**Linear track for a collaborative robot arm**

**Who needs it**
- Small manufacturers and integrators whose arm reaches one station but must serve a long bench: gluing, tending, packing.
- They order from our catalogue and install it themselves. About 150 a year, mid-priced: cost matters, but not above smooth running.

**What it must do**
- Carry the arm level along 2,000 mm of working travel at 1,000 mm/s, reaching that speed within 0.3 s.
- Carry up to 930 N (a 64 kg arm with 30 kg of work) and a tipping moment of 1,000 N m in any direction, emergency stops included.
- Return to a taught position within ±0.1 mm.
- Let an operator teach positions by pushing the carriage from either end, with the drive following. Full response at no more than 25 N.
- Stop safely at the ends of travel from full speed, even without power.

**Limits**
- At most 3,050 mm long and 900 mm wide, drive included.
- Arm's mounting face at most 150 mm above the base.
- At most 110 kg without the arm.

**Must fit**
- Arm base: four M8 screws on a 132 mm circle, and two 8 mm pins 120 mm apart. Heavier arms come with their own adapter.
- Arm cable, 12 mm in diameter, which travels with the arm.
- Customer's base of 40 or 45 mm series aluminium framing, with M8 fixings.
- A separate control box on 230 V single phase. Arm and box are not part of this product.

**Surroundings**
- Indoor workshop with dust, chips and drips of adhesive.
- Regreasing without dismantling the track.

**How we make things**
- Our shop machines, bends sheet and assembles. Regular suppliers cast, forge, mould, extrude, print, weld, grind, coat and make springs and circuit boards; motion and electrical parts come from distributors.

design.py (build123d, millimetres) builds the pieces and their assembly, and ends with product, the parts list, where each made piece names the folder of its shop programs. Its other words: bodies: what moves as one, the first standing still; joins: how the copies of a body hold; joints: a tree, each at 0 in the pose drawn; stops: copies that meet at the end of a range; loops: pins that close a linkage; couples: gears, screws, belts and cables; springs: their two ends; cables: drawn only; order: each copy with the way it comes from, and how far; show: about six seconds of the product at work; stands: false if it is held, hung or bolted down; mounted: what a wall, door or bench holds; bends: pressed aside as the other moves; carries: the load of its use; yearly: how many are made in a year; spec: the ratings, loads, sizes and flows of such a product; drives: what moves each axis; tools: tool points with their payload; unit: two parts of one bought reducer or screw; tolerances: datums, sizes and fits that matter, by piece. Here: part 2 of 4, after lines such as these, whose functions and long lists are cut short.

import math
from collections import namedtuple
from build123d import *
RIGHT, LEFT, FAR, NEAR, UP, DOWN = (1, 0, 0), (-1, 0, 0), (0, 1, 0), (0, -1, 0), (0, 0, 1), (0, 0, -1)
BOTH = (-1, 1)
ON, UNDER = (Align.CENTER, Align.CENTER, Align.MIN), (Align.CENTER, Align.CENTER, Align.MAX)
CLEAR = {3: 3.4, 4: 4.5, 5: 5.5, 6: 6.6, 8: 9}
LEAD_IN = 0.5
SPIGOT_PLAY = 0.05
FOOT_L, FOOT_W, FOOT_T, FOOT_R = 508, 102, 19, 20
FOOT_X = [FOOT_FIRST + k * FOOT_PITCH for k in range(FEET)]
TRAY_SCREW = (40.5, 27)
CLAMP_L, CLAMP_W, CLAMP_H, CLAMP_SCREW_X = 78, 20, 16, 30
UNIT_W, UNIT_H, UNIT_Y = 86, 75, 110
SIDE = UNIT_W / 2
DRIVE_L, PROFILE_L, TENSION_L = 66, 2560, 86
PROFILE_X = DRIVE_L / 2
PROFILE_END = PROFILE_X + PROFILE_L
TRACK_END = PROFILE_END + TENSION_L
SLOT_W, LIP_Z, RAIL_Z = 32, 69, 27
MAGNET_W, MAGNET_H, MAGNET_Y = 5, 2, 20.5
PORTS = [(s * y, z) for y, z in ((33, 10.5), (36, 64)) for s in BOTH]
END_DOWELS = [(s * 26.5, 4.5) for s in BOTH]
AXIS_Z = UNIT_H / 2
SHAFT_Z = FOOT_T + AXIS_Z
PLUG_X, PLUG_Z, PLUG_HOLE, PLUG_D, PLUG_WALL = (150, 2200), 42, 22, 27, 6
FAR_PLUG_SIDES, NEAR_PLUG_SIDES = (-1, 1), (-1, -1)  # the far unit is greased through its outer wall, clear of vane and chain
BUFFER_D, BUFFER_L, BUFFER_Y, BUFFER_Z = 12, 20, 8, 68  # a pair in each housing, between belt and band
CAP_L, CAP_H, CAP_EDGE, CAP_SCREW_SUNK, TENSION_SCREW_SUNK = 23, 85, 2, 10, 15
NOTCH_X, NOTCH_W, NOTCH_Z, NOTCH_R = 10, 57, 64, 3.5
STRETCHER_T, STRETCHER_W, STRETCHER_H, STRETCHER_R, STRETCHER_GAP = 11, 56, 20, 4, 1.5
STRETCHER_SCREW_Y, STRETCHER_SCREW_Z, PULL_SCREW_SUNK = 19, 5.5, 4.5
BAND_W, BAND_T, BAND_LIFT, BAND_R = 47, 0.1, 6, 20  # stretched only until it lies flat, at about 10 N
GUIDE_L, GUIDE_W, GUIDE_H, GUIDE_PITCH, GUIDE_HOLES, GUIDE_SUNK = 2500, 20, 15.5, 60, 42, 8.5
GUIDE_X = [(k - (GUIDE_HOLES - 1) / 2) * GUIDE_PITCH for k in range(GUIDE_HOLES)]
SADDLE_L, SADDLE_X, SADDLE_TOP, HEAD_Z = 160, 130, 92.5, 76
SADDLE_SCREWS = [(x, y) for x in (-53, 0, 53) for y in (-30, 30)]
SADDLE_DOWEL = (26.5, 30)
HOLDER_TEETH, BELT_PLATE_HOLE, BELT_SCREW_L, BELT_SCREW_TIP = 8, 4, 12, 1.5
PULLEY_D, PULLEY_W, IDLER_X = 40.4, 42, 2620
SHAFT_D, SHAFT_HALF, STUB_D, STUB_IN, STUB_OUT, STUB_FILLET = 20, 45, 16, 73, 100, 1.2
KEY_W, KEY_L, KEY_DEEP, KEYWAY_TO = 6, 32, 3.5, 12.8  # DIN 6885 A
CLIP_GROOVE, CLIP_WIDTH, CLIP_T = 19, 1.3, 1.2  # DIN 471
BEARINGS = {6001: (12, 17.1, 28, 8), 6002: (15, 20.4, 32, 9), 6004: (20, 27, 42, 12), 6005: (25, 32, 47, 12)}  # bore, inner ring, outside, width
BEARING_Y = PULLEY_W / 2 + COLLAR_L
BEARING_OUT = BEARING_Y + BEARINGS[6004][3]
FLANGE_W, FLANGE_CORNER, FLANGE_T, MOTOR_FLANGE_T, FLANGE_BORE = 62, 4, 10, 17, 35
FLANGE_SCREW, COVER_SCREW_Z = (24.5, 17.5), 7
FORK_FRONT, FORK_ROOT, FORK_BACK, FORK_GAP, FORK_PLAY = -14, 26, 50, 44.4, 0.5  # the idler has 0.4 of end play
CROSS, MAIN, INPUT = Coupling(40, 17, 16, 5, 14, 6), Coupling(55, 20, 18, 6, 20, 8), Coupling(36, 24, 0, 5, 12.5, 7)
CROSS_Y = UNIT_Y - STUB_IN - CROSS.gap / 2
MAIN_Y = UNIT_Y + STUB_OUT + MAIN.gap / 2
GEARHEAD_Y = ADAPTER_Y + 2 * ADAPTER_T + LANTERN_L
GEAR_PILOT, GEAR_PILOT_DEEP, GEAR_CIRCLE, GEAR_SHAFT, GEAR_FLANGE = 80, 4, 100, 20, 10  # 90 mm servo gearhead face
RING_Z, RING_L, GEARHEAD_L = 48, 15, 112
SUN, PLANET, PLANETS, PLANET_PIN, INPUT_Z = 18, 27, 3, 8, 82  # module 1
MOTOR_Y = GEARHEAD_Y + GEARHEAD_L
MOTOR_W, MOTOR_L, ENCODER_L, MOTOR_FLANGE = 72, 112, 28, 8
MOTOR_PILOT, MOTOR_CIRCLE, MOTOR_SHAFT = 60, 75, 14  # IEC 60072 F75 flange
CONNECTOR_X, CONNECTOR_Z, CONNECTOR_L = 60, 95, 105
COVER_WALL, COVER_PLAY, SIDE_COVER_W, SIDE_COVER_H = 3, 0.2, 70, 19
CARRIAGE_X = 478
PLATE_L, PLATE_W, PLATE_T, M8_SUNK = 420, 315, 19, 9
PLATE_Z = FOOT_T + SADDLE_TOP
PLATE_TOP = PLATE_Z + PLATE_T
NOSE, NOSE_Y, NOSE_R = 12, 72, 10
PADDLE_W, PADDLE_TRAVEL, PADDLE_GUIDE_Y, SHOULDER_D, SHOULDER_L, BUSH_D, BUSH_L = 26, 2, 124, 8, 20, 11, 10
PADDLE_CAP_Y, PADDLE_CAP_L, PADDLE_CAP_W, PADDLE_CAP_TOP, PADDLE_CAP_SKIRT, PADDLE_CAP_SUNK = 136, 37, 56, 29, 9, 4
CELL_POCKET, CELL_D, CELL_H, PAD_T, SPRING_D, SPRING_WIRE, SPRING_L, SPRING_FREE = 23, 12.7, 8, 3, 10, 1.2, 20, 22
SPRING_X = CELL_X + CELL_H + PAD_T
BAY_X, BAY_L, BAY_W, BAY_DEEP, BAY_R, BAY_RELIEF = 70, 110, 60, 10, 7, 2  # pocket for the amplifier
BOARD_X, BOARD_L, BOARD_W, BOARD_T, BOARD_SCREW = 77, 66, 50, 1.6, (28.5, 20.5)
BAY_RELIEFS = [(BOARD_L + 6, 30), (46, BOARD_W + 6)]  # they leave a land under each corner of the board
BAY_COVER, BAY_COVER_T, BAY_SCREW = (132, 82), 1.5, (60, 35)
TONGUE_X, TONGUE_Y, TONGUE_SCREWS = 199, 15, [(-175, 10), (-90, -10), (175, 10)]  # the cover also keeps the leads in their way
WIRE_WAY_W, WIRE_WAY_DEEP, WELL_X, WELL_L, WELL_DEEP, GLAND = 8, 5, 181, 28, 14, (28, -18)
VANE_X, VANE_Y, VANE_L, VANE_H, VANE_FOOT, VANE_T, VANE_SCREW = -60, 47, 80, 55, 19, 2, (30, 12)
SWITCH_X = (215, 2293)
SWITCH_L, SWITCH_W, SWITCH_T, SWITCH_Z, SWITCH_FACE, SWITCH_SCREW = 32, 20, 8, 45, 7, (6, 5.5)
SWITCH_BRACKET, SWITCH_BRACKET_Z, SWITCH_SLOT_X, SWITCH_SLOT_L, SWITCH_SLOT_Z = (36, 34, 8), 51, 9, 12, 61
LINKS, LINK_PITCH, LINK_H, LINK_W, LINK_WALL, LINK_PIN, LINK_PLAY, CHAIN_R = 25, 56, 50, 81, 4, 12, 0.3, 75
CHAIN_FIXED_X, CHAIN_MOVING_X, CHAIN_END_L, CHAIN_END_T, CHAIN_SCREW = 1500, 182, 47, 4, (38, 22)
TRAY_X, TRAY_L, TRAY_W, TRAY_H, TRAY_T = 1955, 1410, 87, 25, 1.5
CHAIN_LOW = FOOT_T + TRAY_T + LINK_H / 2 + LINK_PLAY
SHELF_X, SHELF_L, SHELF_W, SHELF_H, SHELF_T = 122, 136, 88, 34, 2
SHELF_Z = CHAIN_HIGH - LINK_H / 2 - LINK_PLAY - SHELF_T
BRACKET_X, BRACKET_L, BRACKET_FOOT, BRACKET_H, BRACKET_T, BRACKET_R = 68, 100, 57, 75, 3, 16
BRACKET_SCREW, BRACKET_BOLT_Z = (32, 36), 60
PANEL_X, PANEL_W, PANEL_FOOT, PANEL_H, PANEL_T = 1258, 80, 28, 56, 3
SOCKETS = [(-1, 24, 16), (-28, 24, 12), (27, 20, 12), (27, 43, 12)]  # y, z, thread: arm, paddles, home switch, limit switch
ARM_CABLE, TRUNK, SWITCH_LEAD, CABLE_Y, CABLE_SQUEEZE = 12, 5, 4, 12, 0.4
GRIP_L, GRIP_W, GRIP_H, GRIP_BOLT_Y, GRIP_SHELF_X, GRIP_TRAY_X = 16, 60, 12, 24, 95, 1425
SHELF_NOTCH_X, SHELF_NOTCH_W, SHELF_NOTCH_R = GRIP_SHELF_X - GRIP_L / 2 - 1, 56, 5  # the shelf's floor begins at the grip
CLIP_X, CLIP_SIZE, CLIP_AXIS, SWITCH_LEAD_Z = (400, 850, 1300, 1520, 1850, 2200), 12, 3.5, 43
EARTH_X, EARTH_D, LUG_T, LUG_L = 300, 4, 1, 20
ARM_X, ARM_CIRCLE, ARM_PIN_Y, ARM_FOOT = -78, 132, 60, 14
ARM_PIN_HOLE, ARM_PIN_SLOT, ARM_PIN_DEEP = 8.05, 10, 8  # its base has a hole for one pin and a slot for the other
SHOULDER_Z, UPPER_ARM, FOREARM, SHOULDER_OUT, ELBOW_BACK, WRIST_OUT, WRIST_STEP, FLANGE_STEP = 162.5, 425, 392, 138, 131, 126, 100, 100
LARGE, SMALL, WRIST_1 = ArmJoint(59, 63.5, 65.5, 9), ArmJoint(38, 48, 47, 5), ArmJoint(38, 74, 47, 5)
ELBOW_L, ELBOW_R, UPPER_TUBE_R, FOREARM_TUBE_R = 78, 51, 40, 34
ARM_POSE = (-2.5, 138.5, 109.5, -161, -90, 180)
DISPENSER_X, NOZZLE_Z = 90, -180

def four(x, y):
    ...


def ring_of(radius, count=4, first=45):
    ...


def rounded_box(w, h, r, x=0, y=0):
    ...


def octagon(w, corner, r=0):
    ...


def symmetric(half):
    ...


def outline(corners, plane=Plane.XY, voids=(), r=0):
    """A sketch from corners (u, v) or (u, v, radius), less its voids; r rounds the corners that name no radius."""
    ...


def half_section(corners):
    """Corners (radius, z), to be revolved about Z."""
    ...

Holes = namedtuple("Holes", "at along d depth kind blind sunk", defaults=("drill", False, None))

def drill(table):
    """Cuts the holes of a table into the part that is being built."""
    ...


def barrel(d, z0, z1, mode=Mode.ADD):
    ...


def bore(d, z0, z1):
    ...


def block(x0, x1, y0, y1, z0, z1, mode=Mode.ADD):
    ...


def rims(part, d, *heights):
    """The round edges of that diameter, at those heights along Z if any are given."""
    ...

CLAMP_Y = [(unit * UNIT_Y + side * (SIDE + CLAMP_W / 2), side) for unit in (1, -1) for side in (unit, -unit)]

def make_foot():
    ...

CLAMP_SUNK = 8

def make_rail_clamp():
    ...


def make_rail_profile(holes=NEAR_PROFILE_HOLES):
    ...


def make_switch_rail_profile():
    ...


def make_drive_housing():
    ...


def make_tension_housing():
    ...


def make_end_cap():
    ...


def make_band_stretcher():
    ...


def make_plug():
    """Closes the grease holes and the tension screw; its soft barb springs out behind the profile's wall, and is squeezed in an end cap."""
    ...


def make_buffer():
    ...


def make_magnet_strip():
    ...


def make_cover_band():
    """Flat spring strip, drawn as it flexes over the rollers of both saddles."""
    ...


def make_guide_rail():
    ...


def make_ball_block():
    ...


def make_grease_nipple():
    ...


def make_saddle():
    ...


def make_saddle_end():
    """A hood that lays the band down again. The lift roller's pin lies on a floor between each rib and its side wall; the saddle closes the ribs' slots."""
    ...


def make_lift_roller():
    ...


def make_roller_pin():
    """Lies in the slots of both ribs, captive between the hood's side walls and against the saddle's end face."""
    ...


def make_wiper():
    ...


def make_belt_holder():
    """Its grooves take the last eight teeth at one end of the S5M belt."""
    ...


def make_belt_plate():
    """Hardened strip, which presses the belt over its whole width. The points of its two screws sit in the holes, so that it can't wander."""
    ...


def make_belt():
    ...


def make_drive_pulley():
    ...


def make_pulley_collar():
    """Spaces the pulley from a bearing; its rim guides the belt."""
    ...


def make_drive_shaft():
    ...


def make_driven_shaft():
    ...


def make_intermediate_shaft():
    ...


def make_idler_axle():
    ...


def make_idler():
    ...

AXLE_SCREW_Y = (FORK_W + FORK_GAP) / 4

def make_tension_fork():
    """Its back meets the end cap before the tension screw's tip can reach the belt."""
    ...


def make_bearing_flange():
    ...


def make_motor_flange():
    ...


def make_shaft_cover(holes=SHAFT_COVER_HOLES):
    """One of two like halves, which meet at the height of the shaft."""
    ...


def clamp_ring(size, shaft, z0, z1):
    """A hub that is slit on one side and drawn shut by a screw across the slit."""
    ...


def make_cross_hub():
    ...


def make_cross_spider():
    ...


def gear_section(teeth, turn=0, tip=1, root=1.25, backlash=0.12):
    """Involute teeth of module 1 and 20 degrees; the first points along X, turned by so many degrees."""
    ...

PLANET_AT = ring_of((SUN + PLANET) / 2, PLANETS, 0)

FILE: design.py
def make_planet_carrier():
    with BuildPart() as part:
        barrel(GEAR_SHAFT, MAIN_Y + MAIN.gap / 2 - GEARHEAD_Y, -4)
        chamfer(part.edges().sort_by(Axis.Z)[0], LEAD_IN)
        barrel(BEARINGS[6005][0], -4, RING_Z - 10)
        barrel(62, RING_Z - 10, RING_Z)
        with Locations(*PLANET_AT):
            barrel(PLANET_PIN - 0.05, RING_Z, RING_Z + RING_L - 0.3)
    return part.part


def make_planet_gear():
    with BuildPart() as part:
        extrude(outline(gear_section(PLANET)), RING_L - 0.6)
        bore(PLANET_PIN, 0, RING_L)
    return part.part


def make_sun_gear():
    with BuildPart() as part:
        clamp_ring(INPUT, MOTOR_SHAFT, INPUT_Z, INPUT_Z + INPUT.hub)
        barrel(24, INPUT_Z - 5.8, INPUT_Z)
        barrel(15, RING_Z + 1, INPUT_Z)
        extrude(outline(gear_section(SUN), Plane.XY.offset(RING_Z + 0.3)), RING_L - 0.6)
    return part.part


MOTOR_OUTLINE = octagon(MOTOR_W, 15, 4)
STATOR_D, ROTOR_D, STATOR_Z, MOTOR_BEARING_Z = 58, 32, (16, 94), (3, 100)


def make_motor_housing():
    with BuildPart() as part:
        extrude(outline(octagon(MOTOR_W, 5)), MOTOR_FLANGE)
        extrude(outline(MOTOR_OUTLINE), MOTOR_L)
        with Locations(*ring_of(MOTOR_CIRCLE / 2)):
            bore(10.5, MOTOR_FLANGE, MOTOR_L)
        barrel(MOTOR_PILOT - SPIGOT_PLAY, -2.5, 0)
        drill([Holes([(x, y, 0) for x, y in ring_of(MOTOR_CIRCLE / 2)], UP, CLEAR[5], MOTOR_FLANGE)])
        bore(16, -3, MOTOR_L)
        bore(BEARINGS[6002][2], MOTOR_BEARING_Z[0], MOTOR_BEARING_Z[1] + BEARINGS[6002][3])
        bore(STATOR_D, STATOR_Z[0] - 2, STATOR_Z[1] + 2)
    return part.part


def make_encoder_cover():
    with BuildPart() as part:
        extrude(outline(MOTOR_OUTLINE), ENCODER_L)
        chamfer(part.faces().sort_by(Axis.Z)[-1].edges(), 1.5)
        with Locations(*ring_of(MOTOR_CIRCLE / 2)):
            bore(10.5, 0, ENCODER_L)
        bore(52, 0, ENCODER_L - 3)
    return part.part


def make_motor_stator():
    with BuildPart() as part:
        barrel(STATOR_D, STATOR_Z[0] + 10, STATOR_Z[1] - 10)
        barrel(STATOR_D - 5, *STATOR_Z)
        bore(ROTOR_D + 1, *STATOR_Z)
    return part.part


def make_motor_rotor():
    with BuildPart() as part:
        barrel(MOTOR_SHAFT, INPUT_Z - GEARHEAD_L, 0)
        chamfer(part.edges().sort_by(Axis.Z)[0], LEAD_IN)
        barrel(BEARINGS[6002][0], 0, MOTOR_L - 2)
        barrel(19, MOTOR_BEARING_Z[0] + BEARINGS[6002][3], MOTOR_BEARING_Z[1])
        barrel(ROTOR_D, STATOR_Z[0] + 10, STATOR_Z[1] - 10)
        barrel(8, 0, MOTOR_L + 15)
    return part.part


def make_encoder():
    with BuildPart() as part:
        barrel(38, 0, 22)
        bore(8.1, 0, 17)
    return part.part


def make_motor_connector():
    """The angled M23 socket with its plug; the cable leaves along -Z."""
    with BuildPart() as part:
        revolve(half_section([(0, -CONNECTOR_L), (9, -CONNECTOR_L), (12, -CONNECTOR_L + 4), (12, -CONNECTOR_L + 16), (11, -CONNECTOR_L + 16), (11, -58),
                              (14, -56), (14, -32), (11.5, -30), (11.5, 12, 8), (0, 12)]), Axis.Z)
        with Locations(Plane.YZ):
            barrel(20, MOTOR_W / 2 - CONNECTOR_X, 0)
        block(MOTOR_W / 2 - CONNECTOR_X, MOTOR_W / 2 - CONNECTOR_X + 4, -13, 13, -13, 13)
    return part.part


def make_motor_plug():
    with BuildPart() as part:
        revolve(half_section([(0, 0), (8, 0), (11, 6), (11, 46), (14, 48), (14, 70), (10, 70), (10, 58), (0, 58)]), Axis.Z)
    return part.part


# ---------------------------------------------------------------- carriage plate and paddles

PLATE_OUTLINE = symmetric([(PLATE_L / 2, -PLATE_W / 2, 1), (PLATE_L / 2, -NOSE_Y - NOSE, NOSE_R), (PLATE_L / 2 + NOSE, -NOSE_Y, NOSE_R),
                           (PLATE_L / 2 + NOSE, NOSE_Y, NOSE_R), (PLATE_L / 2, NOSE_Y + NOSE, NOSE_R), (PLATE_L / 2, PLATE_W / 2, 1)])
PLATE_SCREWS = [(s * SADDLE_X + x, unit * UNIT_Y + y) for unit in (1, -1) for s in BOTH for x, y in SADDLE_SCREWS]
PLATE_DOWELS = [(s * SADDLE_X + SADDLE_DOWEL[0], UNIT_Y + SADDLE_DOWEL[1]) for s in BOTH]  # on the far unit only
ARM_SCREWS = [(ARM_X + x, y) for x, y in ring_of(ARM_CIRCLE / 2)]
BRACKET_SCREWS = [(BRACKET_X + x, y) for x, y in four(BRACKET_SCREW[0], SHELF_W / 2 + BRACKET_SCREW[1])]
BOARD_SCREWS = [(BOARD_X + x, y) for x, y in four(*BOARD_SCREW)]
BAY_SCREWS = [(BAY_X + x, y) for x, y in four(*BAY_SCREW)] + TONGUE_SCREWS
VANE_SCREWS = [(VANE_X + s * VANE_SCREW[0], VANE_Y + VANE_SCREW[1]) for s in BOTH]
SPARE_TAPS = [(-170, s * 58) for s in BOTH]
PLATE_HOLES = [
    Holes([(x, y, PLATE_T) for x, y in PLATE_SCREWS], DOWN, CLEAR[8], PLATE_T, sunk=(14, M8_SUNK)),
    Holes([(x, y, PLATE_T) for x, y in ARM_SCREWS], DOWN, 8, PLATE_T, "tap"),
    Holes([(ARM_X, s * ARM_PIN_Y, PLATE_T) for s in BOTH], DOWN, 8, 10, "ream", True),
    Holes([(x, y, PLATE_T) for x, y in BRACKET_SCREWS + SPARE_TAPS], DOWN, 6, 12, "tap", True),
    Holes([(*GLAND, PLATE_T)], DOWN, 12, PLATE_T - BAY_DEEP, "tap"),  # M12 x 1.5 for the cable gland
    Holes([(x, y, 0) for x, y in PLATE_DOWELS], UP, 6, 9, "ream", True),
    Holes([(x, y, 0) for x, y in VANE_SCREWS], UP, 4, 10, "tap", True),
    Holes([(x, y, 0) for x, y in BAY_SCREWS], UP, 3, 10, "tap", True),
    Holes([(x, y, BAY_DEEP) for x, y in BOARD_SCREWS], UP, 3, 6, "tap", True),
    *[Holes([(s * PLATE_L / 2, k * PADDLE_GUIDE_Y, PLATE_T / 2) for k in BOTH], (-s, 0, 0), 6, 13, "tap", True) for s in BOTH],
    *[Holes([(s * (PLATE_L / 2 + NOSE), 0, PLATE_T / 2)], (-s, 0, 0), d, depth, blind=True)
      for s in BOTH for d, depth in ((WIRE_WAY_W - 0.5, CELL_POCKET + 9), (CELL_D + 0.1, CELL_POCKET))],  # for the lead and its plug, and for the load cell, which bears on its rim
]


def make_carriage_plate():
    with BuildPart() as part:
        extrude(outline(PLATE_OUTLINE), PLATE_T)
        extrude(outline(rounded_box(BAY_L, BAY_W, BAY_R, BAY_X)), BAY_DEEP, mode=Mode.SUBTRACT)
        for length, width in BAY_RELIEFS:
            extrude(outline(rounded_box(length, width, BAY_R, BOARD_X)), BAY_DEEP + BAY_RELIEF, mode=Mode.SUBTRACT)
        with BuildSketch():
            SlotCenterToCenter(2 * WELL_X, WIRE_WAY_W)
        extrude(amount=WIRE_WAY_DEEP, mode=Mode.SUBTRACT)
        with BuildSketch():
            with Locations(*[(s * WELL_X, 0) for s in BOTH]):
                SlotOverall(WELL_L, WIRE_WAY_W)
        extrude(amount=WELL_DEEP, mode=Mode.SUBTRACT)
        drill(PLATE_HOLES)
    return part.part


PADDLE_BAY = NOSE_Y + 1
PADDLE_OUTLINE = [(0, -PLATE_W / 2, 1), (PADDLE_W, -PLATE_W / 2, 1), (PADDLE_W, PLATE_W / 2, 1), (0, PLATE_W / 2, 1), (0, PADDLE_BAY + NOSE, NOSE_R),
                  (NOSE, PADDLE_BAY, NOSE_R), (NOSE, -PADDLE_BAY, NOSE_R), (0, -PADDLE_BAY - NOSE, NOSE_R)]
PADDLE_X = PLATE_L / 2 + PADDLE_TRAVEL
SPRING_SEAT = SPRING_X + SPRING_L - PADDLE_X - NOSE
PADDLE_HOLES = [
    Holes([(PADDLE_CAP_L / 2, s * PADDLE_CAP_Y, PLATE_T) for s in BOTH], DOWN, 4, 12, "tap", True),
    Holes([(PADDLE_W, s * PADDLE_GUIDE_Y, PLATE_T / 2) for s in BOTH], LEFT, CLEAR[8], PADDLE_W, sunk=(14, PADDLE_W + PADDLE_TRAVEL - SHOULDER_L)),
    Holes([(0, s * PADDLE_GUIDE_Y, PLATE_T / 2) for s in BOTH], RIGHT, BUSH_D, BUSH_L, "ream", True),
    Holes([(NOSE, 0, PLATE_T / 2)], RIGHT, 5, SPRING_SEAT - 2, blind=True, sunk=(SPRING_D + 0.5, SPRING_SEAT)),
]


def make_paddle():
    with BuildPart() as part:
        extrude(outline(PADDLE_OUTLINE), PLATE_T)
        drill(PADDLE_HOLES)
    return part.part


def make_paddle_cap_left():
    """A hood over the paddle's end, with a finger rib in its side and two arrowheads on top."""
    half, middle = PADDLE_CAP_W / 2, PADDLE_CAP_L / 2
    with BuildPart() as part:
        block(0, PADDLE_CAP_L, -half, half, -PADDLE_CAP_SKIRT, PADDLE_CAP_TOP)
        fillet(part.edges(), 3)
        inside = PLATE_W / 2 - PADDLE_CAP_Y + COVER_PLAY
        block(-1, PADDLE_W + COVER_PLAY, -half, inside, 0, PLATE_T, Mode.SUBTRACT)
        block(-1, PADDLE_CAP_L, -half, inside, -PADDLE_CAP_SKIRT, 0, Mode.SUBTRACT)
        side = Plane((middle, half, PLATE_T / 2), x_dir=RIGHT, z_dir=NEAR)
        extrude(outline(rounded_box(24, 26, 3), side), 2.5, mode=Mode.SUBTRACT)
        rib = [(half - 2.5, -3), (half + 2.5, 3, 5), (half + 2.5, PLATE_T - 3, 5), (half - 2.5, PLATE_T + 3)]
        extrude(outline(rib, Plane.YZ.offset(middle)), 4, both=True)
        with BuildSketch(Plane((middle, 0, PADDLE_CAP_TOP))):
            with PolarLocations(9, 2):
                RegularPolygon(6, 3)
        extrude(amount=1)
        drill([Holes([(middle, 0, PADDLE_CAP_TOP)], DOWN, CLEAR[4], PADDLE_CAP_TOP - PLATE_T, sunk=(8, PADDLE_CAP_SUNK))])
    return part.part


def make_paddle_cap_right():
    with BuildPart() as part:
        add(make_paddle_cap_left())
        mirror(about=Plane.XZ, mode=Mode.REPLACE)
    return part.part


PAD_D, PAD_SPIGOT, PAD_SPIGOT_L = 12.6, 7.4, 4


def make_spring_pad():
    with BuildPart() as part:
        barrel(PAD_D, 0, PAD_T)
        barrel(PAD_SPIGOT, 0, PAD_T + PAD_SPIGOT_L)
        chamfer(rims(part, PAD_SPIGOT, PAD_T + PAD_SPIGOT_L), LEAD_IN)
    return part.part


def sleeve(inside, outside, length):
    with BuildPart() as part:
        barrel(outside, 0, length)
        bore(inside, 0, length)
    return part.part


BUSH_BORE, BUSH_OUTSIDE = 8.3, BUSH_D + 0.04


def make_paddle_bush():
    """Its play takes up the error in the two guides' spacing, and lets the paddle tilt when one end is pushed."""
    with BuildPart() as part:
        barrel(BUSH_OUTSIDE, 0, BUSH_L)
        chamfer(rims(part, BUSH_OUTSIDE, BUSH_L), LEAD_IN)
        bore(BUSH_BORE, 0, BUSH_L)
    return part.part


def make_paddle_spring():
    return sleeve(SPRING_D - 2 * SPRING_WIRE, SPRING_D, SPRING_L)


def make_load_cell():
    with BuildPart() as part:
        barrel(CELL_D, 0, CELL_H - 1)
        barrel(4, 0, CELL_H)
    return part.part


BOARD_R, BOARD_HOLE, TRUNK_PLUG_Y = 3, 3.2, -11


def make_amplifier_board():
    with BuildPart() as part:
        extrude(outline(rounded_box(BOARD_L, BOARD_W, BOARD_R)), BOARD_T)
        with Locations(*four(*BOARD_SCREW)):
            Hole(BOARD_HOLE / 2)
    return part.part


BAY_COVER_SIDE = [(TONGUE_X, TONGUE_Y), (BAY_X + BAY_COVER[0] / 2, TONGUE_Y), (BAY_X + BAY_COVER[0] / 2, BAY_COVER[1] / 2),
                  (BAY_X - BAY_COVER[0] / 2, BAY_COVER[1] / 2), (BAY_X - BAY_COVER[0] / 2, TONGUE_Y), (-TONGUE_X, TONGUE_Y)]
BAY_COVER_OUTLINE = [(x, s * y, 5) for s in (1, -1) for x, y in BAY_COVER_SIDE[::s]]


def make_board_cover():
    with BuildPart() as part:
        extrude(outline(BAY_COVER_OUTLINE), BAY_COVER_T)
        with Locations(*BAY_SCREWS):
            Hole(CLEAR[3] / 2)
    return part.part


# ---------------------------------------------------------------- switches, bent brackets and cable chain

SWITCH_BRACKET_OUTLINE = rounded_box(*SWITCH_BRACKET[:2], 2)
SWITCH_BRACKET_HOLES = [Holes([(x, SWITCH_Z - SWITCH_BRACKET_Z + y, SWITCH_BRACKET[2]) for x, y in four(*SWITCH_SCREW)], DOWN, 3, SWITCH_BRACKET[2], "tap")]


def make_switch_bracket():
    with BuildPart() as part:
        with BuildSketch():
            add(outline(SWITCH_BRACKET_OUTLINE))
            with Locations(*[(s * SWITCH_SLOT_X, SWITCH_SLOT_Z - SWITCH_BRACKET_Z) for s in BOTH]):
                SlotOverall(SWITCH_SLOT_L, CLEAR[4], mode=Mode.SUBTRACT)
        extrude(amount=SWITCH_BRACKET[2])
        drill(SWITCH_BRACKET_HOLES)
    return part.part


def make_limit_switch():
    with BuildPart() as part:
        extrude(outline(rounded_box(SWITCH_L, SWITCH_W, 3)), SWITCH_T)
        with Locations((-SWITCH_FACE, 0)):
            bore(15, SWITCH_T - 2, SWITCH_T)
        with Locations(Plane((0, 0, SWITCH_T / 2), z_dir=RIGHT)):
            barrel(6, SWITCH_L / 2, SWITCH_L / 2 + 8)
        drill([Holes([(SWITCH_SCREW[0], s * SWITCH_SCREW[1], SWITCH_T) for s in BOTH], DOWN, CLEAR[3], SWITCH_T, sunk=(6, 3))])
    return part.part


def make_switch_coil():
    with BuildPart() as part:
        barrel(15, -2, 0)
    return part.part


# Bent along X with an inside radius of one thickness. Holes are (x, y, d) in the foot and (x, z, d) in the upright.
Bent = namedtuple("Bent", "length width height t corner foot_holes wall_holes")
VANE = Bent(VANE_L, VANE_FOOT, VANE_H, VANE_T, 3, [(s * VANE_SCREW[0], VANE_SCREW[1], CLEAR[4]) for s in BOTH], [])
CHAIN_BRACKET = Bent(BRACKET_L, BRACKET_FOOT, BRACKET_H, BRACKET_T, BRACKET_R, [(s * BRACKET_SCREW[0], BRACKET_SCREW[1], CLEAR[6]) for s in BOTH],
                     [(k * BRACKET_SCREW[0], z, CLEAR[5]) for k in (-1, 0, 1) for z in (BRACKET_BOLT_Z - 25, BRACKET_BOLT_Z)])
TRAY_SCREWS = [(foot + s * TRAY_SCREW[0], k * TRAY_SCREW[1]) for foot in FOOT_X[2:] for s in BOTH for k in BOTH]
PANEL = Bent(PANEL_W, PANEL_FOOT, PANEL_H, PANEL_T, 4, [(y, x - PANEL_X, CLEAR[4]) for x, y in TRAY_SCREWS[:2]], [(-y, z, d + 0.3) for y, z, d in SOCKETS])
SHELF_BOLTS = [BRACKET_X, BRACKET_X + BRACKET_SCREW[0]]
SHELF = Bent(SHELF_L, SHELF_W, SHELF_H, SHELF_T, 5, [(CHAIN_MOVING_X - CHAIN_SCREW[0] - SHELF_X, s * CHAIN_SCREW[1], CLEAR[5]) for s in BOTH]
             + [(GRIP_SHELF_X - SHELF_X, s * GRIP_BOLT_Y, CLEAR[5]) for s in BOTH],
             [(x - SHELF_X, PLATE_TOP + BRACKET_BOLT_Z - SHELF_Z, CLEAR[5]) for x in SHELF_BOLTS])
TRAY = Bent(TRAY_L, TRAY_W, TRAY_H, TRAY_T, 5, [(x - TRAY_X, y, CLEAR[4]) for x, y in TRAY_SCREWS]
            + [(CHAIN_FIXED_X - CHAIN_SCREW[0] - TRAY_X, s * CHAIN_SCREW[1], CLEAR[5]) for s in BOTH]
            + [(GRIP_TRAY_X - TRAY_X, s * GRIP_BOLT_Y, CLEAR[5]) for s in BOTH], [])


def bent_angle(size):
    """The foot runs along +Y and the upright along +Z from the outside corner."""
    t = size.t
    with BuildPart() as part:
        extrude(outline([(0, 0, 2 * t), (size.width, 0), (size.width, t), (t, t, t), (t, size.height), (0, size.height)], Plane.YZ), size.length / 2, both=True)
        fillet(part.edges().filter_by(Axis.Z).group_by(Axis.Y)[-1] + part.edges().filter_by(Axis.Y).group_by(Axis.Z)[-1], size.corner)
        drill([Holes([(x, y, 0)], UP, d, t) for x, y, d in size.foot_holes] + [Holes([(x, 0, z)], FAR, d, t) for x, z, d in size.wall_holes])
    return part.part


def bent_channel(size):
    t, half = size.t, size.width / 2
    with BuildPart() as part:
        extrude(outline(symmetric([(half, 0, 2 * t), (half, size.height), (half - t, size.height), (half - t, t, t)]), Plane.YZ), size.length / 2, both=True)
        fillet(part.edges().filter_by(Axis.Y).group_by(Axis.Z)[-1], size.corner)
        drill([Holes([(x, y, 0)], UP, d, t) for x, y, d in size.foot_holes] + [Holes([(x, -half, z)], FAR, d, size.width) for x, z, d in size.wall_holes])
    return part.part


def make_switch_vane():
    return bent_angle(VANE)


def make_chain_bracket():
    return bent_angle(CHAIN_BRACKET)


def make_socket_panel():
    return bent_angle(PANEL)


SHELF_NOTCH = [(x, s * SHELF_NOTCH_W / 2, SHELF_NOTCH_R) for s in (1, -1) for x in (-SHELF_L / 2, SHELF_NOTCH_X - SHELF_X)[::s]]


def make_chain_shelf():
    """The cables rise through the notch in its floor, and the grip holds them clear of the cut edge."""
    mouth = [(-SHELF_L, -SHELF_W / 2), (-SHELF_L / 2, -SHELF_W / 2), (-SHELF_L / 2, SHELF_W / 2), (-SHELF_L, SHELF_W / 2)]
    with BuildPart() as part:
        add(bent_channel(SHELF))
        extrude(outline([*mouth[:2], *SHELF_NOTCH[::-1], *mouth[2:]]), SHELF_T, dir=UP, mode=Mode.SUBTRACT)
    return part.part


def make_chain_tray():
    return bent_channel(TRAY)


LINK_R, LINK_OUT = LINK_H / 2, LINK_W / 2
LINK_MID, LINK_IN = LINK_OUT - LINK_WALL, LINK_OUT - 2 * LINK_WALL


def chain_cheeks(x, web, y0, y1):
    """A pair of side plates: a disc about the pin at x, and a web."""
    with BuildSketch() as cheek:
        add(outline(web))
        with Locations((x, 0)):
            Circle(LINK_R)
    for start in (-y1, y0):
        extrude(Plane.XZ.offset(-start) * cheek.sketch, y1 - y0, dir=FAR)


def chain_pins(x, d, y0, y1, mode=Mode.ADD):
    with Locations(Plane((x, 0, 0), z_dir=FAR)):
        for s in BOTH:
            barrel(d, s * y0, s * y1, mode)


def make_chain_link():
    """Outer cheeks with eyes at the origin, inner cheeks with pins one pitch on; it bends toward -Z."""
    p, r = LINK_PITCH, LINK_R
    with BuildPart() as part:
        chain_cheeks(0, [(0, -r), (p - 18, -r), (p - 9, r), (0, r)], LINK_MID, LINK_OUT)
        chain_cheeks(p, [(18, -r), (p, -r), (p, r), (9, r)], LINK_IN, LINK_MID - LINK_PLAY)
        for s in BOTH:
            block(19, p - 19, s * LINK_IN, s * LINK_OUT, -r, r)
            block(19, p - 19, -LINK_IN, LINK_IN, s * (r - 7.5), s * (r - 3))
        chain_pins(0, LINK_H + 2 * LINK_PLAY, LINK_IN - LINK_PLAY, LINK_MID, Mode.SUBTRACT)
        chain_pins(p, LINK_H + 2 * LINK_PLAY, LINK_MID - LINK_PLAY, LINK_OUT, Mode.SUBTRACT)
        chain_pins(0, LINK_PIN + LINK_PLAY, LINK_MID, LINK_OUT, Mode.SUBTRACT)
        chain_pins(p, LINK_PIN, LINK_IN, LINK_OUT - 0.5)
    return part.part


def chain_end_floor(way, half_width):
    block(way * (LINK_R + 3), way * CHAIN_END_L, -half_width, half_width, way * (LINK_R + LINK_PLAY), way * (LINK_R + LINK_PLAY - CHAIN_END_T))
    drill([Holes([(way * CHAIN_SCREW[0], s * CHAIN_SCREW[1], 0) for s in BOTH], (0, 0, way), CLEAR[5], LINK_H)])


def make_chain_moving_end():
    with BuildPart() as part:
        chain_cheeks(0, [(-CHAIN_END_L, -LINK_R), (0, -LINK_R), (0, LINK_R), (-CHAIN_END_L, -10)], LINK_IN, LINK_MID - LINK_PLAY)
        chain_pins(0, LINK_PIN, LINK_IN, LINK_OUT - 0.5)
        chain_end_floor(-1, LINK_MID - LINK_PLAY)
    return part.part


def make_chain_fixed_end():
    with BuildPart() as part:
        chain_cheeks(0, [(0, -LINK_R), (CHAIN_END_L, 10), (CHAIN_END_L, LINK_R), (0, LINK_R)], LINK_MID, LINK_OUT)
        chain_pins(0, LINK_PIN + LINK_PLAY, LINK_MID, LINK_OUT, Mode.SUBTRACT)
        chain_end_floor(1, LINK_OUT)
    return part.part


def root(rising, low, high):
    for _ in range(32):
        middle = (low + high) / 2
        low, high = (middle, high) if rising(middle) < 0 else (low, middle)
    return low


def chain_lay(travel=0):
    """The chain's pins (x, z) from the carriage to the fixed end: along the upper run, round the bend and back along the tray."""
    def pins(bend_x):
        def at(s):
            turn = min(max(s / CHAIN_R, 0), math.pi)
            return bend_x + CHAIN_R * math.sin(turn) - abs(s - turn * CHAIN_R), CHAIN_LOW + CHAIN_R * (1 + math.cos(turn))

        run = [CARRIAGE_X + travel + CHAIN_MOVING_X - bend_x]
        for _ in range(LINKS):
            run.append(root(lambda s: math.dist(at(s), at(run[-1])) - LINK_PITCH, run[-1] + LINK_PITCH, run[-1] + 1.1 * LINK_PITCH))
        return [at(s) for s in run]

    return pins(root(lambda bend_x: pins(bend_x)[-1][0] - CHAIN_FIXED_X, CHAIN_FIXED_X, TRACK_END))


def chain_headings(travel=0):
    """Each link's turn about Y."""
    lay = chain_lay(travel)
    return [math.degrees(math.atan2(abs(a[1] - b[1]), b[0] - a[0])) for a, b in zip(lay, lay[1:])]


def chain_bends(travel=0):
    """The angle at each pin."""
    headings = [0, *chain_headings(travel), 180]
    return [round(b - a, 4) for a, b in zip(headings, headings[1:])]


GRIP_OUTLINE = rounded_box(GRIP_L, GRIP_W, 2)
GRIP_GROOVES = [(CABLE_Y, ARM_CABLE), (-CABLE_Y, TRUNK)]
GRIP_HOLES = [Holes([(0, s * GRIP_BOLT_Y, 0) for s in BOTH], DOWN, CLEAR[5], GRIP_H)]


def make_cable_grip():
    """Two like halves squeeze both cables at each end of the chain."""
    with BuildPart() as part:
        extrude(outline(GRIP_OUTLINE), -GRIP_H)
        for y, d in GRIP_GROOVES:
            with Locations(Plane((0, y, CABLE_SQUEEZE / 2), z_dir=RIGHT)):
                bore(d, -GRIP_L, GRIP_L)
        drill(GRIP_HOLES)
    return part.part


def make_lead_clip():
    with BuildPart() as part:
        Box(CLIP_SIZE, CLIP_SIZE, CLIP_AXIS - SWITCH_LEAD / 2, align=ON)
        Box(6, SWITCH_LEAD + 3, CLIP_AXIS + 2.5, align=ON)
        with Locations(Plane((0, 0, CLIP_AXIS), z_dir=RIGHT)):
            bore(SWITCH_LEAD + 0.2, -CLIP_SIZE, CLIP_SIZE)
        block(-CLIP_SIZE, CLIP_SIZE, -1.4, 1.4, CLIP_AXIS, CLIP_SIZE, Mode.SUBTRACT)
    return part.part


def make_earth_lug():
    """A toothed ring terminal, which bites through the anodising; the wire leaves along +X."""
    with BuildPart() as part:
        barrel(10, 0, LUG_T)
        block(0, LUG_L / 2 + 1, -2, 2, 0, LUG_T)
        with Locations(Plane((0, 0, CLIP_AXIS), z_dir=RIGHT)):
            barrel(6.4, LUG_L / 2, LUG_L)
        bore(5.3, 0, LUG_T)
    return part.part


def make_socket(d):
    """A keyed round panel socket; its threaded shank points to -Z."""
    with BuildPart() as part:
        with BuildSketch():
            RegularPolygon(d / 2 + 2.5, 6, major_radius=False)
        extrude(amount=4)
        barrel(d, -14, 14)
        bore(d - 3, 6, 14)
        block(d / 2 - 3, d / 2 - 1, -0.7, 0.7, 6, 13)
    return part.part


# ---------------------------------------------------------------- the arm and its dispenser, which the track carries

def arm_barrel(size, keep):
    """A joint's barrel, parted on a slant into housing and lid."""
    with BuildPart() as part:
        revolve(half_section([(0, -size.output), (size.r - 1.5, -size.output), (size.r, -0.6 * size.r), (size.r, 0.7 * size.r),
                              (0.95 * size.r, 1.16 * size.r, 0.16 * size.r), (0.4 * size.r, 1.22 * size.r, size.r), (0, 1.22 * size.r)]), Axis.Z)
        split(bisect_by=Plane((0, 0, 0.74 * size.r), z_dir=(-0.27, 0, 1)), keep=keep)
    return part.part


def arm_joint(size):
    with BuildPart() as part:
        add(arm_barrel(size, Keep.BOTTOM))
        with Locations(Plane.YZ):
            barrel(2 * size.r - 3, 0, size.branch)
        add(arm_barrel(size, Keep.TOP), mode=Mode.SUBTRACT)
    return part.part


def arm_lid(size):
    with BuildPart() as part:
        add(arm_barrel(size, Keep.TOP))
        with Locations(*ring_of(0.78 * size.r, 3, 0)):
            bore(6, 1.08 * size.r, 2 * size.r)
    return part.part


def arm_seal(radius, width):
    with BuildPart() as part:
        barrel(2 * radius, 0, width)
        chamfer(rims(part, 2 * radius), 0.8)
    return part.part


def make_arm_base():
    top = SHOULDER_Z - LARGE.output - LARGE.seal
    with BuildPart() as part:
        revolve(half_section([(0, 0), (75.5, 0), (75.5, ARM_FOOT + 2, 10), (LARGE.r - 1.5, top - 8, 30), (LARGE.r - 1.5, top), (0, top)]), Axis.Z)
        with BuildSketch(Plane.XY.offset(ARM_FOOT)):
            with PolarLocations(ARM_CIRCLE / 2 + 8, 4, 45):
                Circle(15.5)
        extrude(amount=top, mode=Mode.SUBTRACT)
        drill([Holes([(x, y, 0) for x, y in ring_of(ARM_CIRCLE / 2)], UP, 8.5, ARM_FOOT), Holes([(0, -ARM_PIN_Y, 0)], UP, ARM_PIN_HOLE, ARM_PIN_DEEP)])
        with BuildSketch():
            with Locations((0, ARM_PIN_Y)):
                SlotOverall(ARM_PIN_SLOT, ARM_PIN_HOLE, rotation=90)
        extrude(amount=ARM_PIN_DEEP, mode=Mode.SUBTRACT)
        with Locations(Plane((0, 0, ARM_FOOT + 8), z_dir=RIGHT)):
            barrel(15, 0, 86)
    return part.part


def make_arm_upper_tube():
    length, end = UPPER_ARM - 2 * (LARGE.branch + LARGE.seal), LARGE.r - 2
    with BuildPart() as part:
        revolve(half_section([(0, 0), (end, 0), (end, 10, 6), (UPPER_TUBE_R, 24, 8), (UPPER_TUBE_R, length - 24, 8), (end, length - 10, 6), (end, length), (0, length)]), Axis.Z)
    return part.part


def make_arm_elbow():
    """A round knee from the elbow joint's output, along Z, into the forearm, along X."""
    r, top = LARGE.r - 1.5, ELBOW_BACK - LARGE.output - LARGE.seal
    with BuildPart() as part:
        revolve(half_section([(0, -r + 3), (r, -r + 3, r - 6), (r, top), (0, top)]), Axis.Z)
        with Locations(Plane.YZ):
            Cone(r - 3.5, ELBOW_R, ELBOW_L, align=ON)
    return part.part


def make_arm_forearm_tube():
    length = FOREARM - ELBOW_L - LARGE.seal - WRIST_1.branch - WRIST_1.seal
    with BuildPart() as part:
        revolve(half_section([(0, 0), (ELBOW_R - 1, 0), (ELBOW_R - 1, 6, 4), (FOREARM_TUBE_R, 19, 8), (FOREARM_TUBE_R, length), (0, length)]), Axis.Z)
    return part.part


TOOL_SCREWS = ring_of(25)


def make_arm_tool_flange():
    top = FLANGE_STEP - SMALL.output - SMALL.seal
    with BuildPart() as part:
        revolve(half_section([(0, 0), (31.5, 0), (31.5, 5), (SMALL.r - 1.5, 7), (SMALL.r - 1.5, top), (0, top)]), Axis.Z)
        with Locations(Plane((0, 0, 28), z_dir=(1, -1, 0))):
            barrel(10, 0, SMALL.r + 5)
        drill([Holes([(x, y, 0) for x, y in TOOL_SCREWS], UP, 6, 9)])
    return part.part


def make_dispenser_holder():
    with BuildPart() as part:
        with BuildSketch():
            Circle(31.5)
            with Locations((DISPENSER_X / 2, 0)):
                Rectangle(DISPENSER_X, 40)
            with Locations((DISPENSER_X, 0)):
                Circle(33)
                Rectangle(44, 18, align=(Align.MIN, Align.CENTER))
                Circle(26.5, mode=Mode.SUBTRACT)
            with Locations(*TOOL_SCREWS):
                Circle(CLEAR[6] / 2, mode=Mode.SUBTRACT)
        extrude(amount=-12)
        block(-32, 32, -32, 32, -12, -5, Mode.SUBTRACT)
    return part.part


def make_dispenser_barrel():
    return sleeve(47, 53, 176)


def make_dispenser_cap():
    with BuildPart() as part:
        revolve(half_section([(0, 0), (34, 0), (34, 35, 4), (15, 35), (15, 44, 3), (4, 44), (4, 55), (8, 55), (8, 63, 2), (0, 63)]), Axis.Z)
        with PolarLocations(36, 12):
            bore(9, 0, 35)
    return part.part


def make_dispenser_nose():
    with BuildPart() as part:
        barrel(59, -24, 0)
        fillet(rims(part, 59, -24), 3)
    return part.part


def make_dispenser_nozzle():
    with BuildPart() as part:
        Cone(1.5, 7, 102, align=ON)
    return part.part


# ---------------------------------------------------------------- standard parts

CAP_HEAD = {3: (5.5, 2.5), 4: (7, 3), 5: (8.5, 4), 6: (10, 5), 8: (13, 6)}  # ISO 4762: head, key
BUTTON_HEAD = {3: (5.7, 2), 4: (7.6, 2.5), 5: (9.5, 3), 6: (10.5, 4)}  # ISO 7380: head, key
LOCK_WASHER = {3: (3.2, 5.5, 0.45), 4: (4.3, 7, 0.5), 6: (6.4, 10, 0.7)}  # serrated disc springs under the screws that clamp thin sheet: bore, outside, thickness


def hex_socket(key, top, depth):
    extrude(outline(ring_of(key / math.sqrt(3), 6, 0), Plane.XY.offset(top)), -depth, mode=Mode.SUBTRACT)


def shank(d, length):
    return [(0, -length), (0.4 * d, -length), (d / 2, 0.1 * d - length), (d / 2, 0)]


def make_cap_screw(d, length):
    head, key = CAP_HEAD[d]
    with BuildPart() as part:
        revolve(half_section([*shank(d, length), (head / 2, 0), (head / 2, 0.9 * d), (0.45 * head, d), (0, d)]), Axis.Z)
        hex_socket(key, d, 0.55 * d)
    return part.part


def make_button_screw(d, length):
    head, key = BUTTON_HEAD[d]
    with BuildPart() as part:
        revolve(half_section([*shank(d, length), (head / 2, 0), (head / 2, 0.55 * d, 0.46 * d), (0, 0.55 * d)]), Axis.Z)
        hex_socket(key, 0.55 * d, 0.35 * d)
    return part.part


def make_set_screw(d, length):
    with BuildPart() as part:
        revolve(half_section([*shank(d, length), (0, 0)]), Axis.Z)
        hex_socket(d / 2, 0, 0.39 * length)
    return part.part


def make_belt_screw():
    """ISO 4027; the origin is where the cone seats in the belt plate's hole."""
    tip = (BELT_SCREW_TIP - BELT_PLATE_HOLE) / 2
    with BuildPart() as part:
        revolve(half_section([(0, tip), (BELT_SCREW_TIP / 2, tip), (3, 3 - BELT_PLATE_HOLE / 2), (3, tip + BELT_SCREW_L), (0, tip + BELT_SCREW_L)]), Axis.Z)
        hex_socket(3, tip + BELT_SCREW_L, 3.5)
    return part.part

def make_shoulder_screw():
    """ISO 7379; the origin is where the shoulder seats."""
    with BuildPart() as part:
        r = SHOULDER_D / 2 - 0.03
        revolve(half_section([*shank(6, 11), (r, 0), (r, SHOULDER_L), (6.5, SHOULDER_L), (6.5, SHOULDER_L + 5.5, 0.5), (0, SHOULDER_L + 5.5)]), Axis.Z)
        hex_socket(4, SHOULDER_L + 5.5, 3.3)
    return part.part


def make_nut(d, flats, height, collar=0):
    with BuildPart() as part:
        with BuildSketch():
            RegularPolygon(flats / 2, 6, major_radius=False)
        extrude(amount=height)
        if collar:
            barrel(flats - 0.5, height, height + collar)
        bore(d, 0, height + collar)
    return part.part


def make_lock_washer(d):
    """Drawn pressed flat."""
    return sleeve(*LOCK_WASHER[d])


def make_dowel(d, length):
    with BuildPart() as part:
        barrel(d, 0, length)
        chamfer(rims(part, d), d / 10)
    return part.part


def make_inner_ring(number):
    inside, ring, _, width = BEARINGS[number]
    return sleeve(inside, ring, width)


def make_outer_ring(number):
    """With the balls and both seals."""
    _, ring, outside, width = BEARINGS[number]
    with BuildPart() as part:
        barrel(outside, 0, width)
        chamfer(rims(part, outside), 0.3)
        bore(ring + 0.2, 0, width)
        bore(0.84 * outside, 0, 0.5)
        bore(0.84 * outside, width - 0.5, width)
    return part.part


def make_key():
    with BuildPart() as part:
        with BuildSketch(Plane.YZ):
            SlotOverall(KEY_L, KEY_W, rotation=90)
        extrude(amount=KEY_W)
    return part.part


def make_circlip():
    with BuildPart() as part:
        with BuildSketch():
            with Locations((-0.5, 0)):
                Circle(CLIP_GROOVE / 2 + 2.1)
            with Locations(*[(11.3, s * 3) for s in BOTH]):
                Circle(2.2)
                Circle(1, mode=Mode.SUBTRACT)
            Circle(CLIP_GROOVE / 2, mode=Mode.SUBTRACT)
            Rectangle(SHAFT_D, 1.8, align=(Align.MIN, Align.CENTER), mode=Mode.SUBTRACT)
        extrude(amount=CLIP_T)
    return part.part


def make_gland():
    with BuildPart() as part:
        revolve(half_section([(0, -8), (6, -8), (6, 5.5), (8.35, 5.5), (8.35, 16), (6, 22), (0, 22)]), Axis.Z)
        with BuildSketch():
            RegularPolygon(7.5, 6, major_radius=False)
        extrude(amount=3.5)
        bore(5.5, -8, 22)
    return part.part


# ---------------------------------------------------------------- places

def facing(point, way):
    """A place whose Z points that way: where a screw's head looks."""
    return Plane(point, z_dir=way).location


ALONG_Y, AGAINST_Y, HALF_TURN = Rot(-90, 0, 0), Rot(90, 0, 0), Rot(0, 0, 180)
UNITS = [Pos(0, s * UNIT_Y, FOOT_T) for s in (1, -1)]  # the far unit, then the near one
PLUG_SIDES = [FAR_PLUG_SIDES, NEAR_PLUG_SIDES]
DRIVE_AXES = [UNITS[0] * Pos(0, 0, AXIS_Z) * ALONG_Y, UNITS[1] * Pos(0, 0, AXIS_Z) * AGAINST_Y]  # Z points outward
DRIVE_SIDES = [axis * side for axis in DRIVE_AXES for side in (Pos(), Rot(180, 0, 0))]  # outer, inner
FORKS = [unit * Pos(IDLER_X, 0, AXIS_Z) for unit in UNITS]
IDLER_SIDES = [fork * side for fork in FORKS for side in (ALONG_Y, AGAINST_Y)]
PROFILE_ENDS = [unit * end for unit in UNITS for end in (Pos(PROFILE_X, 0, 0) * HALF_TURN, Pos(PROFILE_END, 0, 0))]  # X points outward
CAPS = [unit * end for unit in UNITS for end in (Pos(-PROFILE_X, 0, 0) * HALF_TURN, Pos(TRACK_END, 0, 0))]
STRETCHERS = [cap * Pos(NOTCH_X + STRETCHER_GAP, 0, NOTCH_Z) for cap in CAPS]
SADDLES = [unit * Pos(CARRIAGE_X, 0, 0) * turn * Pos(SADDLE_X, 0, 0) for unit in UNITS for turn in (HALF_TURN, Pos())]
SADDLE_ENDS = [saddle * turn * Pos(SADDLE_L / 2, 0, 0) for saddle in SADDLES for turn in (Pos(), HALF_TURN)]  # outer, inner
CARRIAGE = Pos(CARRIAGE_X, 0, PLATE_Z)
CARRIAGE_ENDS = [CARRIAGE * HALF_TURN, CARRIAGE]
PADDLES = [end * Pos(PADDLE_X, 0, 0) for end in CARRIAGE_ENDS]
SWITCH_BRACKETS = [UNITS[0] * Pos(x, -SIDE, SWITCH_BRACKET_Z) * AGAINST_Y for x in SWITCH_X]
SWITCHES = [bracket * Pos(0, SWITCH_Z - SWITCH_BRACKET_Z, SWITCH_BRACKET[2]) * turn for bracket, turn in zip(SWITCH_BRACKETS, (Pos(), HALF_TURN))]
CHAIN_BOLTS = [(x, s * CHAIN_SCREW[1], z, t) for x, z, t in ((CARRIAGE_X + CHAIN_MOVING_X - CHAIN_SCREW[0], SHELF_Z, SHELF_T),
                                                            (CHAIN_FIXED_X - CHAIN_SCREW[0], FOOT_T, TRAY_T)) for s in BOTH]
GRIPS = [(Pos(x, 0, z + t + GRIP_H), t) for x, z, t in ((CARRIAGE_X + GRIP_SHELF_X, SHELF_Z, SHELF_T), (GRIP_TRAY_X, FOOT_T, TRAY_T))]
EARTH = Plane((EARTH_X, UNIT_Y - SIDE, FOOT_T + SWITCH_SLOT_Z), x_dir=DOWN, z_dir=NEAR).location
MOTOR_PLUG = (400, 190, 14)
BAY_SEATS = [CARRIAGE * facing((x, y, -BAY_COVER_T), DOWN) for x, y in BAY_SCREWS]  # where a lock washer lies on its sheet
VANE_SEATS = [CARRIAGE * facing((x, y, -VANE_T), DOWN) for x, y in VANE_SCREWS]
TRAY_SEATS = [Pos(x, y, FOOT_T + TRAY_T) for x, y in TRAY_SCREWS[2:]]
BRACKET_SEATS = [CARRIAGE * Pos(x, y, PLATE_T + BRACKET_T) for x, y in BRACKET_SCREWS]
ON_WASHER = {d: Pos(0, 0, t) for d, (_, _, t) in LOCK_WASHER.items()}


def on_shaft(y):
    return Pos(0, y, SHAFT_Z) * ALONG_Y


CROSS_HUBS = [on_shaft(s * CROSS_Y) * turn for s in (1, -1) for turn in (Rot(0, 180, 0), Pos())]  # from the far unit to the near one
GEARHEAD, MOTOR = on_shaft(GEARHEAD_Y), on_shaft(MOTOR_Y)

ARM = CARRIAGE * Pos(ARM_X, 0, PLATE_T)
ARM_1 = ARM * Pos(0, 0, SHOULDER_Z) * Rot(0, 0, 90 + ARM_POSE[0])
ARM_2 = ARM_1 * Pos(SHOULDER_OUT, 0, 0) * Rot(0, 90, 0) * Rot(0, 0, ARM_POSE[1])
ARM_3 = ARM_2 * Pos(UPPER_ARM, 0, 0) * HALF_TURN
ELBOW = ARM_2 * Pos(UPPER_ARM, 0, -ELBOW_BACK) * Rot(0, 0, ARM_POSE[2])
ARM_4 = ELBOW * Pos(FOREARM, 0, 0) * Rot(0, 180, 0)
ARM_5 = ELBOW * Pos(FOREARM, 0, WRIST_OUT) * Rot(0, 0, ARM_POSE[3]) * Rot(0, 90, 0)
ARM_6 = ARM_5 * Pos(0, 0, -WRIST_STEP) * Rot(0, 0, ARM_POSE[4]) * Rot(0, -90, 0)
TOOL = ARM_6 * Pos(0, 0, -FLANGE_STEP) * Rot(0, 0, ARM_POSE[5])
DISPENSER = TOOL * Pos(DISPENSER_X, 0, 0)


if __name__ == "__main__":
    foot, rail_clamp, magnet_strip, guide_rail, plug, buffer = make_foot(), make_rail_clamp(), make_magnet_strip(), make_guide_rail(), make_plug(), make_buffer()
    drive_housing, tension_housing, end_cap, stretcher = make_drive_housing(), make_tension_housing(), make_end_cap(), make_band_stretcher()
    cover_band, belt, drive_pulley, collar, key, circlip = make_cover_band(), make_belt(), make_drive_pulley(), make_pulley_collar(), make_key(), make_circlip()
    bearing_flange, fork, idler, axle, shaft_cover = make_bearing_flange(), make_tension_fork(), make_idler(), make_idler_axle(), make_shaft_cover()
    saddle, ball_block, nipple, belt_holder, belt_plate = make_saddle(), make_ball_block(), make_grease_nipple(), make_belt_holder(), make_belt_plate()
    saddle_end, roller, wiper, cross_hub, cross_spider, planet = make_saddle_end(), make_lift_roller(), make_wiper(), make_cross_hub(), make_cross_spider(), make_planet_gear()
    paddle, cap_left, cap_right, shoulder_screw = make_paddle(), make_paddle_cap_left(), make_paddle_cap_right(), make_shoulder_screw()
    load_cell, spring_pad, spring, bush, shim = make_load_cell(), make_spring_pad(), make_paddle_spring(), make_paddle_bush(), sleeve(12.1, 17, 1)
    switch_bracket, switch, switch_coil, chain_bracket, link = make_switch_bracket(), make_limit_switch(), make_switch_coil(), make_chain_bracket(), make_chain_link()
    large_joint, large_lid, large_seal = arm_joint(LARGE), arm_lid(LARGE), arm_seal(LARGE.r - 1, LARGE.seal)
    small_joint, small_lid, small_seal = arm_joint(SMALL), arm_lid(SMALL), arm_seal(SMALL.r - 1, SMALL.seal)
    inner_ring, outer_ring = ({number: make(number) for number in BEARINGS} for make in (make_inner_ring, make_outer_ring))
    cap_screw = {size: make_cap_screw(*size) for size in ((3, 6), (3, 10), (3, 12), (4, 16), (5, 14), (5, 16), (5, 20), (5, 35), (5, 40), (5, 80), (5, 90), (5, 110),
                                                          (6, 12), (6, 20), (6, 25), (8, 25), (8, 30), (8, 35))}
    button_screw = {size: make_button_screw(*size) for size in ((3, 10), (4, 8), (4, 10), (5, 10), (5, 16), (6, 14))}
    lock_washer = {d: make_lock_washer(d) for d in LOCK_WASHER}
    set_screw = {size: make_set_screw(*size) for size in ((3, 8), (5, 8), (5, 10))}
    dowel = {size: make_dowel(*size) for size in ((4, 12), (6, 16), (8, 16))}
    lock_nut, signal_socket, socket_nut = make_nut(5, 8, 4.7, 1.5), make_socket(12), make_nut(12, 18, 6)
    roller_pin, belt_screw, cable_grip, lead_clip = make_roller_pin(), make_belt_screw(), make_cable_grip(), make_lead_clip()

    assembly = Compound(children=[
        *[Pos(x, 0, 0) * foot for x in FOOT_X],  # Foot
        *[Pos(x, y, FOOT_T) * Rot(0, 0, 90 - 90 * side) * rail_clamp for y, side in CLAMP_Y for x in FOOT_X],  # Rail clamp
        *[Pos(x + s * CLAMP_SCREW_X, y, FOOT_T + CLAMP_H - CLAMP_SUNK) * cap_screw[8, 25] for y, _ in CLAMP_Y for x in FOOT_X for s in BOTH],  # Clamp screw

        UNITS[0] * Pos(PROFILE_X, 0, 0) * make_switch_rail_profile(),  # Switch rail profile-1
        UNITS[1] * Pos(PROFILE_X, 0, 0) * make_rail_profile(),  # Rail profile-1
        *[at * Pos(PROFILE_X, s * MAGNET_Y, UNIT_H) * magnet_strip for at in UNITS for s in BOTH],  # Magnet strip
        *[at * Pos(PROFILE_X + PROFILE_L / 2, 0, RAIL_Z) * guide_rail for at in UNITS],  # Guide rail
        *[at * Pos(PROFILE_X + PROFILE_L / 2 + x, 0, RAIL_Z + GUIDE_H - GUIDE_SUNK) * cap_screw[5, 14] for at in UNITS for x in GUIDE_X],  # Guide screw
        *[at * facing((-6, y, z), RIGHT) * dowel[4, 12] for at in PROFILE_ENDS for y, z in END_DOWELS],  # Housing dowel
        *[at * drive_housing for at in UNITS],  # Drive housing
        *[at * Pos(PROFILE_END + TENSION_L / 2, 0, 0) * HALF_TURN * tension_housing for at in UNITS],  # Tension housing
        *[at * facing((0, s * BUFFER_Y, BUFFER_Z), LEFT) * buffer for at in PROFILE_ENDS for s in BOTH],  # Buffer
        *[at * end_cap for at in CAPS],  # End cap
        *[at * facing((CAP_L - CAP_SCREW_SUNK, y, z), RIGHT) * cap_screw[5, 90] for at in CAPS[::2] for y, z in PORTS],  # Drive end screw
        *[at * facing((CAP_L - CAP_SCREW_SUNK, y, z), RIGHT) * cap_screw[5, 110] for at in CAPS[1::2] for y, z in PORTS],  # Support end screw
        *[at * facing((CAP_L, 0, AXIS_Z), RIGHT) * plug for at in CAPS],  # Plug
        *[at * facing((PROFILE_X + x, s * SIDE, PLUG_Z), (0, s, 0)) * plug for at, sides in zip(UNITS, PLUG_SIDES) for x, s in zip(PLUG_X, sides)],  # Plug
        *[at * Pos(0, 0, UNIT_H) * cover_band for at in UNITS],  # Cover band
        *[at * stretcher for at in STRETCHERS],  # Band stretcher
        *[at * facing((STRETCHER_T - PULL_SCREW_SUNK, 0, STRETCHER_SCREW_Z), RIGHT) * cap_screw[4, 16] for at in STRETCHERS],  # Stretcher lock screw
        *[at * facing((10 - STRETCHER_GAP, s * STRETCHER_SCREW_Y, STRETCHER_SCREW_Z), RIGHT) * set_screw[5, 10] for at in STRETCHERS for s in BOTH],  # Stretcher jack screw
        *[at * Pos(STRETCHER_T / 2, s * STRETCHER_SCREW_Y, UNIT_H - NOTCH_Z + BAND_T + 8) * set_screw[5, 8] for at in STRETCHERS for s in BOTH],  # Band screw

        DRIVE_AXES[0] * make_drive_shaft(),  # Drive shaft-1
        DRIVE_AXES[1] * make_driven_shaft(),  # Driven shaft-1
        *[at * Pos(SHAFT_D / 2 - KEY_DEEP, 0, 0) * key for at in DRIVE_AXES],  # Key
        *[at * drive_pulley for at in DRIVE_AXES],  # Drive pulley
        *[at * Pos(0, 0, PULLEY_W / 2) * collar for at in DRIVE_SIDES],  # Pulley collar
        *[at * Pos(0, 0, BEARING_Y) * inner_ring[6004] for at in DRIVE_SIDES],  # Shaft bearing inner
        *[at * Pos(0, 0, BEARING_Y) * outer_ring[6004] for at in DRIVE_SIDES],  # Shaft bearing outer
        *[at * Pos(0, 0, BEARING_OUT) * circlip for at in DRIVE_SIDES],  # Circlip
        DRIVE_SIDES[0] * Pos(0, 0, SIDE) * make_motor_flange(),  # Motor flange-1
        *[at * Pos(0, 0, SIDE) * bearing_flange for at in DRIVE_SIDES[1:]],  # Bearing flange
        *[at * Pos(x, y, SIDE + FLANGE_T) * cap_screw[5, 20] for at in DRIVE_SIDES[1:] for x, y in four(*FLANGE_SCREW)],  # Flange screw
        *[at * Pos(IDLER_X / 2, 0, AXIS_Z) * belt for at in UNITS],  # Belt
        *[at * fork for at in FORKS],  # Tension fork
        *[at * ALONG_Y * idler for at in FORKS],  # Idler
        *[at * ALONG_Y * axle for at in FORKS],  # Idler axle
        *[at * Pos(0, 0, PULLEY_W / 2 - BEARINGS[6001][3]) * inner_ring[6001] for at in IDLER_SIDES],  # Idler bearing inner
        *[at * Pos(0, 0, PULLEY_W / 2 - BEARINGS[6001][3]) * outer_ring[6001] for at in IDLER_SIDES],  # Idler bearing outer
        *[at * Pos(0, 0, PULLEY_W / 2) * shim for at in IDLER_SIDES],  # Idler shim
        *[at * facing((FORK_FRONT, AXLE_SCREW_Y, 0), LEFT) * set_screw[3, 8] for at in FORKS],  # Axle screw
        *[at * facing((CAP_L - TENSION_SCREW_SUNK, 0, AXIS_Z), RIGHT) * cap_screw[8, 35] for at in CAPS[1::2]],  # Tension screw

        on_shaft(0) * make_intermediate_shaft(),  # Intermediate shaft-1
        *[at * cross_hub for at in CROSS_HUBS],  # Cross hub
        *[on_shaft(s * CROSS_Y) * cross_spider for s in (1, -1)],  # Cross spider
        *[at * facing((CROSS.offset, -CROSS.seat, -(CROSS.gap + CROSS.hub) / 2), NEAR) * cap_screw[5, 16] for at in CROSS_HUBS],  # Cross hub screw
        *[Pos(0, 0, SHAFT_Z) * Rot(0, turn, 0) * shaft_cover for turn in (0, 180)],  # Shaft cover
